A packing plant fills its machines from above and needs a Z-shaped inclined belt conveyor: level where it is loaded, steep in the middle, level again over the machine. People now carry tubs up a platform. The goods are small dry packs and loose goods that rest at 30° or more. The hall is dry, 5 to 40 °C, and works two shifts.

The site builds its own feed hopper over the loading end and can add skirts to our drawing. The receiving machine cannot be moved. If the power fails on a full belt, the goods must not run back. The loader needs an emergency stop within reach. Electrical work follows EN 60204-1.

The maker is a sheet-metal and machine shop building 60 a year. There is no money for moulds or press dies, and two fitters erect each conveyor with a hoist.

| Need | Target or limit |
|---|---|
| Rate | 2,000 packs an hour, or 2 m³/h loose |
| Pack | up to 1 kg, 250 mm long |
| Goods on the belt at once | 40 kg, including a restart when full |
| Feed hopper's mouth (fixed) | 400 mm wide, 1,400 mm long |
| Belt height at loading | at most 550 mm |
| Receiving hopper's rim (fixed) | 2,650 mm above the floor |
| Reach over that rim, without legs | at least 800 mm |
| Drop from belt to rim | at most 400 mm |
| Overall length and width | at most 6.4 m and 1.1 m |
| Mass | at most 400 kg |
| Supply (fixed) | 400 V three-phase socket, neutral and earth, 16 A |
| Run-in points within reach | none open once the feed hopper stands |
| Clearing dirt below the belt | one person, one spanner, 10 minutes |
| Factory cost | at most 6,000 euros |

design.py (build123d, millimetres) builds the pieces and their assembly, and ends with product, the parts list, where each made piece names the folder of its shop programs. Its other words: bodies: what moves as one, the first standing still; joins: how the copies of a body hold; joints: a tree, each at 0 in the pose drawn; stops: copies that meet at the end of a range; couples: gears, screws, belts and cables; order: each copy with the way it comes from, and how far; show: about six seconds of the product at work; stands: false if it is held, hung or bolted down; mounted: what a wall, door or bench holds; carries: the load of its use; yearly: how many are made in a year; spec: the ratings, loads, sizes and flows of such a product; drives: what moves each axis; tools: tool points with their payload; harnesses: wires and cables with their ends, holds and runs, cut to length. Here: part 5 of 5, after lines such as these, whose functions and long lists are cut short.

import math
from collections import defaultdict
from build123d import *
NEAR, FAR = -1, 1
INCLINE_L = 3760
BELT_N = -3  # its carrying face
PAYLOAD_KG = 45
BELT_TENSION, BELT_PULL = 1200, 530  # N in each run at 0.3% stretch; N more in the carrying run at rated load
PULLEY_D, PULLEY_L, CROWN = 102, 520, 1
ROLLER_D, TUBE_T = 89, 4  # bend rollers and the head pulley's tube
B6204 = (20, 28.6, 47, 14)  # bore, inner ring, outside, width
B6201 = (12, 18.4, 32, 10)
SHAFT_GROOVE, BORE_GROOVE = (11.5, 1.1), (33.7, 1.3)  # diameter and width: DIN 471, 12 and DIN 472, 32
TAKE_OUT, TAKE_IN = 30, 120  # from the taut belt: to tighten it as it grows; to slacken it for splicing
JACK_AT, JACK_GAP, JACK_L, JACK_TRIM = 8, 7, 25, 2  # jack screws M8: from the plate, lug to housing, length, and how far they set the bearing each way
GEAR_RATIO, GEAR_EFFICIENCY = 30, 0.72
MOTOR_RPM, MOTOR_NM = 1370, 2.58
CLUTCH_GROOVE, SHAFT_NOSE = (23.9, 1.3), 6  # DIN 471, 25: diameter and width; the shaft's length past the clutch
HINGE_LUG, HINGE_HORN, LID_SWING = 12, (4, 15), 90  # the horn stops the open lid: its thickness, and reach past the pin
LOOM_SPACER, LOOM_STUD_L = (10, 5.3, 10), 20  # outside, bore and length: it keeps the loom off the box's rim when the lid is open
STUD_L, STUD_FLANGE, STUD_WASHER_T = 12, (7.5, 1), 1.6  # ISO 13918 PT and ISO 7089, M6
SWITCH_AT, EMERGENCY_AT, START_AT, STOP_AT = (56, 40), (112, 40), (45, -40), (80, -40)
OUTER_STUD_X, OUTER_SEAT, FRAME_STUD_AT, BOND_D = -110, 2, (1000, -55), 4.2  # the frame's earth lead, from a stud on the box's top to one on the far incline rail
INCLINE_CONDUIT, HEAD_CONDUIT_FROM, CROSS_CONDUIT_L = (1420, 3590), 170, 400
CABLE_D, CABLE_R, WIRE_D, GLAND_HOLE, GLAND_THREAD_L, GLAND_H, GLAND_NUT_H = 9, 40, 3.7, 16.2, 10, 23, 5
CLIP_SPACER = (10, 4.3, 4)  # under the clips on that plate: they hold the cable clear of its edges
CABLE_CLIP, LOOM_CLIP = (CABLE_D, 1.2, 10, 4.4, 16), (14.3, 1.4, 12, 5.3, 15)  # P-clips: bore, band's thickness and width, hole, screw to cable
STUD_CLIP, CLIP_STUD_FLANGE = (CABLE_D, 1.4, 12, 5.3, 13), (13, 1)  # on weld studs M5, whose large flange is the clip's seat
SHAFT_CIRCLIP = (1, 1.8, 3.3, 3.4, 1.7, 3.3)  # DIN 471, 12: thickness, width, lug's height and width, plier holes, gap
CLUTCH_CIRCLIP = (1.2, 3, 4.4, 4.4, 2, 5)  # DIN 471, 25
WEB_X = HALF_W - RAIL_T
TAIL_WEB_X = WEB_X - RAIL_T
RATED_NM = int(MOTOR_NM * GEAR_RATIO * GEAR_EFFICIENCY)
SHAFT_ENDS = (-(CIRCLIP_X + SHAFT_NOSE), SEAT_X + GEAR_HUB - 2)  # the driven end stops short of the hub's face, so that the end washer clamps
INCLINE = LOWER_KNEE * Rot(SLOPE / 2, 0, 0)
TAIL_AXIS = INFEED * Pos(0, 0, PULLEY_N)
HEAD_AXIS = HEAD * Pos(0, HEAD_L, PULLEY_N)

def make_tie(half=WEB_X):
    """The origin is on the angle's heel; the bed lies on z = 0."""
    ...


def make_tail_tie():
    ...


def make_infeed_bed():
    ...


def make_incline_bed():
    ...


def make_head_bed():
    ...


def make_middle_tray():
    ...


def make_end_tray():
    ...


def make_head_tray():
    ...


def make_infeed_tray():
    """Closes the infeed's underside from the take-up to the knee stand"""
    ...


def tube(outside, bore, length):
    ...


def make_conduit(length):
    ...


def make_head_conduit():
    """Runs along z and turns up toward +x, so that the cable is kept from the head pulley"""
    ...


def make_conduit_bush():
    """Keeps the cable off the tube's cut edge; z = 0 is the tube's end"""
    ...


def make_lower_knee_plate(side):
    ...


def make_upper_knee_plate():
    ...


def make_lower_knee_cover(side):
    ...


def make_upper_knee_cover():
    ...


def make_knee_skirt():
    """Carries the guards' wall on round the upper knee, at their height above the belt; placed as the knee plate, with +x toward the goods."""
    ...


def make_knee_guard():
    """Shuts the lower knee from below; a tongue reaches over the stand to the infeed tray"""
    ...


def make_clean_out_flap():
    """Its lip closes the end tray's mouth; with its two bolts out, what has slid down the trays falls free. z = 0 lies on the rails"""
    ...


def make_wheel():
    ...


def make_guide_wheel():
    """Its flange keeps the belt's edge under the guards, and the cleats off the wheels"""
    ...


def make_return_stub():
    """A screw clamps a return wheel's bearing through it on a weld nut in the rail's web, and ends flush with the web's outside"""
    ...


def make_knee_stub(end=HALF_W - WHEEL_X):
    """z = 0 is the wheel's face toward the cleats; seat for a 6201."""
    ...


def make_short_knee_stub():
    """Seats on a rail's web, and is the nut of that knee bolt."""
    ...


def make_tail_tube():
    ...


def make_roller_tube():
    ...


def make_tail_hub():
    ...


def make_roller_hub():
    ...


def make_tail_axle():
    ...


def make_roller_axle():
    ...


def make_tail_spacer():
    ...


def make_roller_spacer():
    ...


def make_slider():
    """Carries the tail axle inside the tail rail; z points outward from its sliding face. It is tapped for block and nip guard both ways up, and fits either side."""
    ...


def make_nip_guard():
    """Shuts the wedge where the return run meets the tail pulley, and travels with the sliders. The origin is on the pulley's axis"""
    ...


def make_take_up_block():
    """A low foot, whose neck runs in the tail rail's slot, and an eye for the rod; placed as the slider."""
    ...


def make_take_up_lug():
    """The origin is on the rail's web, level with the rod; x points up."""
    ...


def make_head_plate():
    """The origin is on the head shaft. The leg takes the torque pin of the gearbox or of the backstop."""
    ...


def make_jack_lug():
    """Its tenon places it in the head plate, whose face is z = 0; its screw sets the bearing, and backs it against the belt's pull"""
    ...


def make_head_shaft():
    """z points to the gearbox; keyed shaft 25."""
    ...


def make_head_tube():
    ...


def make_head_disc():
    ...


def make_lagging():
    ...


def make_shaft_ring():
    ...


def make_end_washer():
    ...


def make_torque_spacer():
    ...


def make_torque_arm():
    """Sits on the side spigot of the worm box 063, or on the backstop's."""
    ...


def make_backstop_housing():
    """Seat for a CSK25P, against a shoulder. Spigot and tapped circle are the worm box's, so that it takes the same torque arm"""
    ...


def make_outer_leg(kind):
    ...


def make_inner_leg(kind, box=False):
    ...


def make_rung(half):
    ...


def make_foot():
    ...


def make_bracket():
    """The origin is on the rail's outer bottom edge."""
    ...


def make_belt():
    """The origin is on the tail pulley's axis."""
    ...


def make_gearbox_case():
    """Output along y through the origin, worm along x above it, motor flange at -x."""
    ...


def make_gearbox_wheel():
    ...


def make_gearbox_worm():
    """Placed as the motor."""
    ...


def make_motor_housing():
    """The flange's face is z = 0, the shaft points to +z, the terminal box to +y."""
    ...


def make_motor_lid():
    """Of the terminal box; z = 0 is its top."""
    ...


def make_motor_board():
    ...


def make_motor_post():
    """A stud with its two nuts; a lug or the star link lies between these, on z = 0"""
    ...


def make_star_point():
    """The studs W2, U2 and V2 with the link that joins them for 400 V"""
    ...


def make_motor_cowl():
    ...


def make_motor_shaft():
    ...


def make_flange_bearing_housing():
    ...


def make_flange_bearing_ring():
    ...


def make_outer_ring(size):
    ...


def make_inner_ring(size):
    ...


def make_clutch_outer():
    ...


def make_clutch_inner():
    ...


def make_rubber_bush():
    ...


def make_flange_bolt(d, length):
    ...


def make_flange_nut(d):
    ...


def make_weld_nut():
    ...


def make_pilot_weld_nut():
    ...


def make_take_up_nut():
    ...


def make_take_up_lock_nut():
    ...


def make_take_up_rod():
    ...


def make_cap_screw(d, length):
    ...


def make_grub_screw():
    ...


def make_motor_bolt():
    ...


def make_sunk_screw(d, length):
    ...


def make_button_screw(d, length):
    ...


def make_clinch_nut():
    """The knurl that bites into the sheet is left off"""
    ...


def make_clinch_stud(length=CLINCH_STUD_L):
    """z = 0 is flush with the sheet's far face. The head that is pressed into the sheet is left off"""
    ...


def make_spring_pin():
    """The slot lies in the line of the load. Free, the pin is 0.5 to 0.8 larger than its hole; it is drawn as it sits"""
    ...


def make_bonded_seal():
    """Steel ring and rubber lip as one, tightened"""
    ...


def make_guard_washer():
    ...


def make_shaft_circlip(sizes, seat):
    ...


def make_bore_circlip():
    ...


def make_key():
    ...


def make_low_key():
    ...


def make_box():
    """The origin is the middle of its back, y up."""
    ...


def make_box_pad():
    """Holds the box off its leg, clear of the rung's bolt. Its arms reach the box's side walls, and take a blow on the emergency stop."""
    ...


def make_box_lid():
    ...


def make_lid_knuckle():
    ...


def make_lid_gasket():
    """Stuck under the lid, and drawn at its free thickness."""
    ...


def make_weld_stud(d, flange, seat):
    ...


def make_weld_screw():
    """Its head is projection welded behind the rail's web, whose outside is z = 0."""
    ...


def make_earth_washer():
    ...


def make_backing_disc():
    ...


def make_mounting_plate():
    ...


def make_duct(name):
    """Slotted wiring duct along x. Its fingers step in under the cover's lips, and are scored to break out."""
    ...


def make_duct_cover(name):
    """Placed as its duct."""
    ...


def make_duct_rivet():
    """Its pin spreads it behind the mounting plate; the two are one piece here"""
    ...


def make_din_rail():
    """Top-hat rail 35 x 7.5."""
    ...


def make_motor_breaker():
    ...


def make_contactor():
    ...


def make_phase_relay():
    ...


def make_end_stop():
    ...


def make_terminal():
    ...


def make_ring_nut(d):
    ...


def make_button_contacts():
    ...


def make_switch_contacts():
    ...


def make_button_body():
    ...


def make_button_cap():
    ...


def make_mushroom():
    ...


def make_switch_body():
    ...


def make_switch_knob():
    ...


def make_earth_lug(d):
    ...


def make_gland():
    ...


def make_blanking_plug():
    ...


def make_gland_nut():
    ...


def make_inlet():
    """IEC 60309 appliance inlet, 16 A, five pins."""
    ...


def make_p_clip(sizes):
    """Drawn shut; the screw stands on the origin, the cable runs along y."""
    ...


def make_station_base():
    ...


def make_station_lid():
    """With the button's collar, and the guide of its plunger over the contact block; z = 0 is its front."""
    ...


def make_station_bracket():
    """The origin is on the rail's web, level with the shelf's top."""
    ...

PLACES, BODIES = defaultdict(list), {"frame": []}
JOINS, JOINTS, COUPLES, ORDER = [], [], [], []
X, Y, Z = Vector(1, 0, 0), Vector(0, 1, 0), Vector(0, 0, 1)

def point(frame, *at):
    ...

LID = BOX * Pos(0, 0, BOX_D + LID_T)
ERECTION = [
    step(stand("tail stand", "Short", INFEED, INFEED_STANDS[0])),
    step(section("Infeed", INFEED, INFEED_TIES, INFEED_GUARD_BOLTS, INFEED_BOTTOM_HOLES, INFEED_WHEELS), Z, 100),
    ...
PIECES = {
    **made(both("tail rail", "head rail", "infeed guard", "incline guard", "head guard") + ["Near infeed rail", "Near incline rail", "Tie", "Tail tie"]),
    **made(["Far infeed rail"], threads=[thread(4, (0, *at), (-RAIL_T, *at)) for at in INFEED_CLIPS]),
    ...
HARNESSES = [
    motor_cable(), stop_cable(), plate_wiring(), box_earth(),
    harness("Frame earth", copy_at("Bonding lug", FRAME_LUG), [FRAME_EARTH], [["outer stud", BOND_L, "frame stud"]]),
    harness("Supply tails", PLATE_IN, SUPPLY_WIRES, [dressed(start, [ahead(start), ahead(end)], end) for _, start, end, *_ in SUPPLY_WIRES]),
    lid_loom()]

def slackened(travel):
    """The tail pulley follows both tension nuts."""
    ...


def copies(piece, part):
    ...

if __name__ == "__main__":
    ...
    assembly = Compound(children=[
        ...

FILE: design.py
        *copies("Near lower knee plate", make_lower_knee_plate(NEAR)),  # Near lower knee plate
        *copies("Far lower knee plate", make_lower_knee_plate(FAR)),  # Far lower knee plate
        *copies("Near lower knee cover", make_lower_knee_cover(NEAR)),  # Near lower knee cover
        *copies("Far lower knee cover", make_lower_knee_cover(FAR)),  # Far lower knee cover
        *copies("Upper knee plate", make_upper_knee_plate()),  # Upper knee plate
        *copies("Upper knee cover", make_upper_knee_cover()),  # Upper knee cover
        *copies("Knee skirt", make_knee_skirt()),  # Knee skirt
        *copies("Tie", make_tie()),  # Tie
        *copies("Tail tie", make_tail_tie()),  # Tail tie
        *copies("Infeed bed", make_infeed_bed()),  # Infeed bed
        *copies("Incline bed", make_incline_bed()),  # Incline bed
        *copies("Head bed", make_head_bed()),  # Head bed
        *copies("Middle tray", make_middle_tray()),  # Middle tray
        *copies("End tray", make_end_tray()),  # End tray
        *copies("Head tray", make_head_tray()),  # Head tray
        *copies("Infeed tray", make_infeed_tray()),  # Infeed tray
        *copies("Knee guard", make_knee_guard()),  # Knee guard
        *copies("Clean-out flap", make_clean_out_flap()),  # Clean-out flap
        *copies("Incline conduit", make_conduit(INCLINE_CONDUIT[1] - INCLINE_CONDUIT[0])),  # Incline conduit
        *copies("Head conduit", make_head_conduit()),  # Head conduit
        *copies("Cross conduit", make_conduit(CROSS_CONDUIT_L)),  # Cross conduit
        *copies("Conduit bush", make_conduit_bush()),  # Conduit bush
        *copies("Short outer leg", make_outer_leg("Short")),  # Short outer leg
        *copies("Short inner leg", make_inner_leg("Short")),  # Short inner leg
        *copies("Middle outer leg", make_outer_leg("Middle")),  # Middle outer leg
        *copies("Middle inner leg", make_inner_leg("Middle")),  # Middle inner leg
        *copies("Tall outer leg", make_outer_leg("Tall")),  # Tall outer leg
        *copies("Tall inner leg", make_inner_leg("Tall")),  # Tall inner leg
        *copies("Box leg", make_inner_leg("Middle", box=True)),  # Box leg
        *copies("Lower rung", make_rung(WEB_X)),  # Lower rung
        *copies("Upper rung", make_rung(TAIL_WEB_X)),  # Upper rung
        *copies("Foot", make_foot()),  # Foot
        *copies("Bracket", make_bracket()),  # Bracket
        *copies("Belt", make_belt()),  # Belt
        *copies("Wheel", make_wheel()),  # Wheel
        *copies("Guide wheel", make_guide_wheel()),  # Guide wheel
        *copies("Return stub", make_return_stub()),  # Return stub
        *copies("Knee stub", make_knee_stub()),  # Knee stub
        *copies("Short knee stub", make_short_knee_stub()),  # Short knee stub
        *copies("Tail tube", make_tail_tube()),  # Tail tube
        *copies("Tail hub", make_tail_hub()),  # Tail hub
        *copies("Tail axle", make_tail_axle()),  # Tail axle
        *copies("Tail spacer", make_tail_spacer()),  # Tail spacer
        *copies("Roller tube", make_roller_tube()),  # Roller tube
        *copies("Roller hub", make_roller_hub()),  # Roller hub
        *copies("Roller axle", make_roller_axle()),  # Roller axle
        *copies("Roller spacer", make_roller_spacer()),  # Roller spacer
        *copies("Slider", make_slider()),  # Slider
        *copies("Nip guard", make_nip_guard()),  # Nip guard
        *copies("Take-up block", make_take_up_block()),  # Take-up block
        *copies("Take-up lug", make_take_up_lug()),  # Take-up lug
        *copies("Take-up rod", make_take_up_rod()),  # Take-up rod
        *copies("Take-up nut", make_take_up_nut()),  # Take-up nut
        *copies("Take-up lock nut", make_take_up_lock_nut()),  # Take-up lock nut
        *copies("Head plate", make_head_plate()),  # Head plate
        *copies("Jack lug", make_jack_lug()),  # Jack lug
        *copies("Head shaft", make_head_shaft()),  # Head shaft
        *copies("Head tube", make_head_tube()),  # Head tube
        *copies("Head disc", make_head_disc()),  # Head disc
        *copies("Lagging", make_lagging()),  # Lagging
        *copies("Shaft ring", make_shaft_ring()),  # Shaft ring
        *copies("End washer", make_end_washer()),  # End washer
        *copies("Torque arm", make_torque_arm()),  # Torque arm
        *copies("Torque spacer", make_torque_spacer()),  # Torque spacer
        *copies("Rubber bush", make_rubber_bush()),  # Rubber bush
        *copies("Key", make_key()),  # Key
        *copies("Low key", make_low_key()),  # Low key
        *copies("Backstop housing", make_backstop_housing()),  # Backstop housing
        *copies("Clutch outer", make_clutch_outer()),  # Clutch outer
        *copies("Clutch inner", make_clutch_inner()),  # Clutch inner
        *copies("Gearbox case", make_gearbox_case()),  # Gearbox case
        *copies("Gearbox wheel", make_gearbox_wheel()),  # Gearbox wheel
        *copies("Gearbox worm", make_gearbox_worm()),  # Gearbox worm
        *copies("Motor housing", make_motor_housing()),  # Motor housing
        *copies("Motor lid", make_motor_lid()),  # Motor lid
        *copies("Motor board", make_motor_board()),  # Motor board
        *copies("Motor post U1", make_motor_post()),  # Motor post U1
        *copies("Motor post V1", make_motor_post()),  # Motor post V1
        *copies("Motor post W1", make_motor_post()),  # Motor post W1
        *copies("Motor post PE", make_motor_post()),  # Motor post PE
        *copies("Motor star point", make_star_point()),  # Motor star point
        *copies("Motor cowl", make_motor_cowl()),  # Motor cowl
        *copies("Motor shaft", make_motor_shaft()),  # Motor shaft
        *copies("Flange bearing housing", make_flange_bearing_housing()),  # Flange bearing housing
        *copies("Flange bearing ring", make_flange_bearing_ring()),  # Flange bearing ring
        *copies("Roller bearing outer", make_outer_ring(B6204)),  # Roller bearing outer
        *copies("Roller bearing inner", make_inner_ring(B6204)),  # Roller bearing inner
        *copies("Wheel bearing outer", make_outer_ring(B6201)),  # Wheel bearing outer
        *copies("Wheel bearing inner", make_inner_ring(B6201)),  # Wheel bearing inner
        *copies("Bolt M8x16", make_flange_bolt(8, 16)),  # Bolt M8x16
        *copies("Bolt M8x25", make_flange_bolt(8, 25)),  # Bolt M8x25
        *copies("Bolt M10x25", make_flange_bolt(10, 25)),  # Bolt M10x25
        *copies("Bolt M10x70", make_flange_bolt(10, 70)),  # Bolt M10x70
        *copies("Bolt M12x35", make_flange_bolt(12, 35)),  # Bolt M12x35
        *copies("Nut M5", make_flange_nut(5)),  # Nut M5
        *copies("Nut M8", make_flange_nut(8)),  # Nut M8
        *copies("Nut M10", make_flange_nut(10)),  # Nut M10
        *copies("Motor bolt M8x30", make_motor_bolt()),  # Motor bolt M8x30
        *copies("Grub screw", make_grub_screw()),  # Grub screw
        *copies("Cap screw M12x70", make_cap_screw(12, 70)),  # Cap screw M12x70
        *copies("Jack screw", make_cap_screw(8, JACK_L)),  # Jack screw
        *copies("Button screw M4x8", make_button_screw(4, 8)),  # Button screw M4x8
        *copies("Button screw M4x12", make_button_screw(4, 12)),  # Button screw M4x12
        *copies("Button screw M5x10", make_button_screw(5, 10)),  # Button screw M5x10
        *copies("Button screw M5x12", make_button_screw(5, 12)),  # Button screw M5x12
        *copies("Sunk screw M5x10", make_sunk_screw(5, 10)),  # Sunk screw M5x10
        *copies("Sunk screw M6x20", make_sunk_screw(6, 20)),  # Sunk screw M6x20
        *copies("Sunk screw M8x25", make_sunk_screw(8, 25)),  # Sunk screw M8x25
        *copies("Weld nut", make_weld_nut()),  # Weld nut
        *copies("Weld nut M12", make_pilot_weld_nut()),  # Weld nut M12
        *copies("Clinch nut", make_clinch_nut()),  # Clinch nut
        *copies("Clinch stud", make_clinch_stud()),  # Clinch stud
        *copies("Spring pin", make_spring_pin()),  # Spring pin
        *copies("Bonded seal", make_bonded_seal()),  # Bonded seal
        *copies("Guard washer", make_guard_washer()),  # Guard washer
        *copies("Shaft circlip", make_shaft_circlip(SHAFT_CIRCLIP, SHAFT_GROOVE)),  # Shaft circlip
        *copies("Clutch circlip", make_shaft_circlip(CLUTCH_CIRCLIP, CLUTCH_GROOVE)),  # Clutch circlip
        *copies("Bore circlip", make_bore_circlip()),  # Bore circlip
        *copies("Box", make_box()),  # Box
        *copies("Box pad", make_box_pad()),  # Box pad
        *copies("Box lid", make_box_lid()),  # Box lid
        *copies("Lid knuckle", make_lid_knuckle()),  # Lid knuckle
        *copies("Lid gasket", make_lid_gasket()),  # Lid gasket
        *copies("Lid stud", make_weld_stud(6, *STUD_FLANGE)),  # Lid stud
        *copies("Clip stud", make_weld_stud(5, *CLIP_STUD_FLANGE)),  # Clip stud
        *copies("Frame stud", make_weld_screw()),  # Frame stud
        *copies("Backing disc", make_backing_disc()),  # Backing disc
        *copies("Mounting plate", make_mounting_plate()),  # Mounting plate
        *copies("Top duct", make_duct("Top")),  # Top duct
        *copies("Bottom duct", make_duct("Bottom")),  # Bottom duct
        *copies("Side duct", make_duct("Side")),  # Side duct
        *copies("Top duct cover", make_duct_cover("Top")),  # Top duct cover
        *copies("Bottom duct cover", make_duct_cover("Bottom")),  # Bottom duct cover
        *copies("Side duct cover", make_duct_cover("Side")),  # Side duct cover
        *copies("Duct rivet", make_duct_rivet()),  # Duct rivet

        *copies("End stop", make_end_stop()),  # End stop
        *copies("DIN rail", make_din_rail()),  # DIN rail
        *copies("Motor breaker", make_motor_breaker()),  # Motor breaker
        *copies("Contactor", make_contactor()),  # Contactor
        *copies("Phase relay", make_phase_relay()),  # Phase relay
        *copies("Terminal", make_terminal()),  # Terminal
        *copies("Inlet", make_inlet()),  # Inlet
        *copies("Earth terminal", make_terminal()),  # Earth terminal
        *copies("Main switch body", make_switch_body()),  # Main switch body
        *copies("Main switch head", make_switch_knob()),  # Main switch head
        *copies("Emergency stop body", make_button_body()),  # Emergency stop body
        *copies("Emergency stop head", make_mushroom()),  # Emergency stop head
        *copies("Start button body", make_button_body()),  # Start button body
        *copies("Start button head", make_button_cap()),  # Start button head
        *copies("Stop button body", make_button_body()),  # Stop button body
        *copies("Stop button head", make_button_cap()),  # Stop button head
        *copies("Main switch contacts", make_switch_contacts()),  # Main switch contacts
        *copies("Emergency stop contacts", make_button_contacts()),  # Emergency stop contacts
        *copies("Start button contacts", make_button_contacts()),  # Start button contacts
        *copies("Stop button contacts", make_button_contacts()),  # Stop button contacts
        *copies("Ring nut", make_ring_nut(22)),  # Ring nut
        *copies("Inlet nut", make_ring_nut(50)),  # Inlet nut
        *copies("Earth lug", make_earth_lug(WIRE_D)),  # Earth lug
        *copies("Bonding lug", make_earth_lug(BOND_D)),  # Bonding lug
        *copies("Earth washer", make_earth_washer()),  # Earth washer
        *copies("Earth nut", make_flange_nut(6)),  # Earth nut
        *copies("Gland", make_gland()),  # Gland
        *copies("Gland nut", make_gland_nut()),  # Gland nut
        *copies("Blanking plug", make_blanking_plug()),  # Blanking plug
        *copies("Loom clip", make_p_clip(LOOM_CLIP)),  # Loom clip
        *copies("Loom stud", make_clinch_stud(LOOM_STUD_L)),  # Loom stud
        *copies("Loom spacer", tube(*LOOM_SPACER)),  # Loom spacer
        *copies("Clip spacer", tube(*CLIP_SPACER)),  # Clip spacer
        *copies("Stud clip", make_p_clip(STUD_CLIP)),  # Stud clip
        *copies("Cable clip", make_p_clip(CABLE_CLIP)),  # Cable clip
        *copies("Station bracket", make_station_bracket()),  # Station bracket
        *copies("Stop station base", make_station_base()),  # Stop station base
        *copies("Stop station lid", make_station_lid()),  # Stop station lid
        *copies("Stop station head", make_mushroom()),  # Stop station head
    ])


product = {
    "name": "Z-shaped cleated belt conveyor",
    "yearly": 60,
    "pieces": PIECES,
    "bodies": BODIES,
    "joins": JOINS,
    # The legs' height, the brackets' tilt and the trim of head bearings and upper roller are set once and bolted, so they are not among the joints
    "joints": JOINTS,
    "couples": COUPLES,
    "stops": [{"joint": "take-up", "at": at, "between": ["Take-up block-1", "Near tail rail-1"]} for at in (-TAKE_OUT, TAKE_IN)]
    + [{"joint": "lid", "at": at, "between": ["Box lid-1", "Box-1"]} for at in (0, LID_SWING)],
    # At 45.7 rpm the belt runs at 0.25 m/s and empties 2,600 pockets an hour; the rated load takes 28 N m.
    # The motor has no brake. The backstop lets the pulley turn forward only, and holds the 15 N m with which that load pulls downhill
    "drives": [{"joint": "head pulley", "by": ["Motor housing-1", "Motor shaft-1"], "rated": RATED_NM,
                "peak": 2 * RATED_NM, "speed": 6 * MOTOR_RPM / GEAR_RATIO, "brake": False}],
    "tools": [{"on": "Belt-1", "at": point(INCLINE, 0, INCLINE_L / 2, BELT_N), "payload_kg": PAYLOAD_KG}],
    # The belt runs open round the tail pulley, whose nip is guarded, and under the lower knee's bare wheels; the site's hopper stands over both.
    "stands": False,  # anchored through its feet, with the site's 16 M10 anchors
    "mounted": [f"Foot-{k + 1}" for k in range(len(PLACES["Foot"]))],
    "carries": [{"on": ["Infeed bed-1", "Incline bed-1", "Head bed-1"], "newtons": 10 * PAYLOAD_KG}],
    "harnesses": HARNESSES,
    "order": ORDER + ERECTION,
    "show": [{"move": slackened(60), "seconds": 0.7}, {"move": slackened(0), "seconds": 0.7}, {"move": {"main switch": 90}, "seconds": 0.3},
             {"move": {"start button": 4}, "seconds": 0.2}, {"move": {"start button": 0}, "seconds": 0.2}, {"move": {"head pulley": 1080}, "seconds": 4, "steady": True}],
    "spec": {
        "size": [5750, 940, 3080],
        "grams": 300000,
        "volts": 400,
        "watts": 370,
        "mates": [["Head shaft-1", "keyed shaft 25", point(HEAD_AXIS, -SHAFT_ENDS[1], 0, 0), list(-X)], ["Head plate-1", "UCFL 205 frame"], ["Head plate-2", "UCFL 205 frame"],
                  ["Gearbox wheel-1", "keyed hub 25"], ["Gearbox case-1", "IEC 71 B5 input"], ["Torque arm-1", "worm box 063 drive"],
                  ["Box lid-1", "22 hole", point(LID, *SWITCH_AT, 0), list(X)]],
        "loads": [{"joint": "head pulley", "newton_metres": RATED_NM},
                  {"on": "Tail tube-1", "newtons": 2 * BELT_TENSION, "way": list(Y), "at": point(TAIL_AXIS, 0, -PULLEY_D / 2, 0)},
                  {"on": "Head tube-1", "newtons": 2 * BELT_TENSION + BELT_PULL, "way": list(-Y), "at": point(HEAD_AXIS, 0, ROLLER_D / 2, 0)}],
    },
}
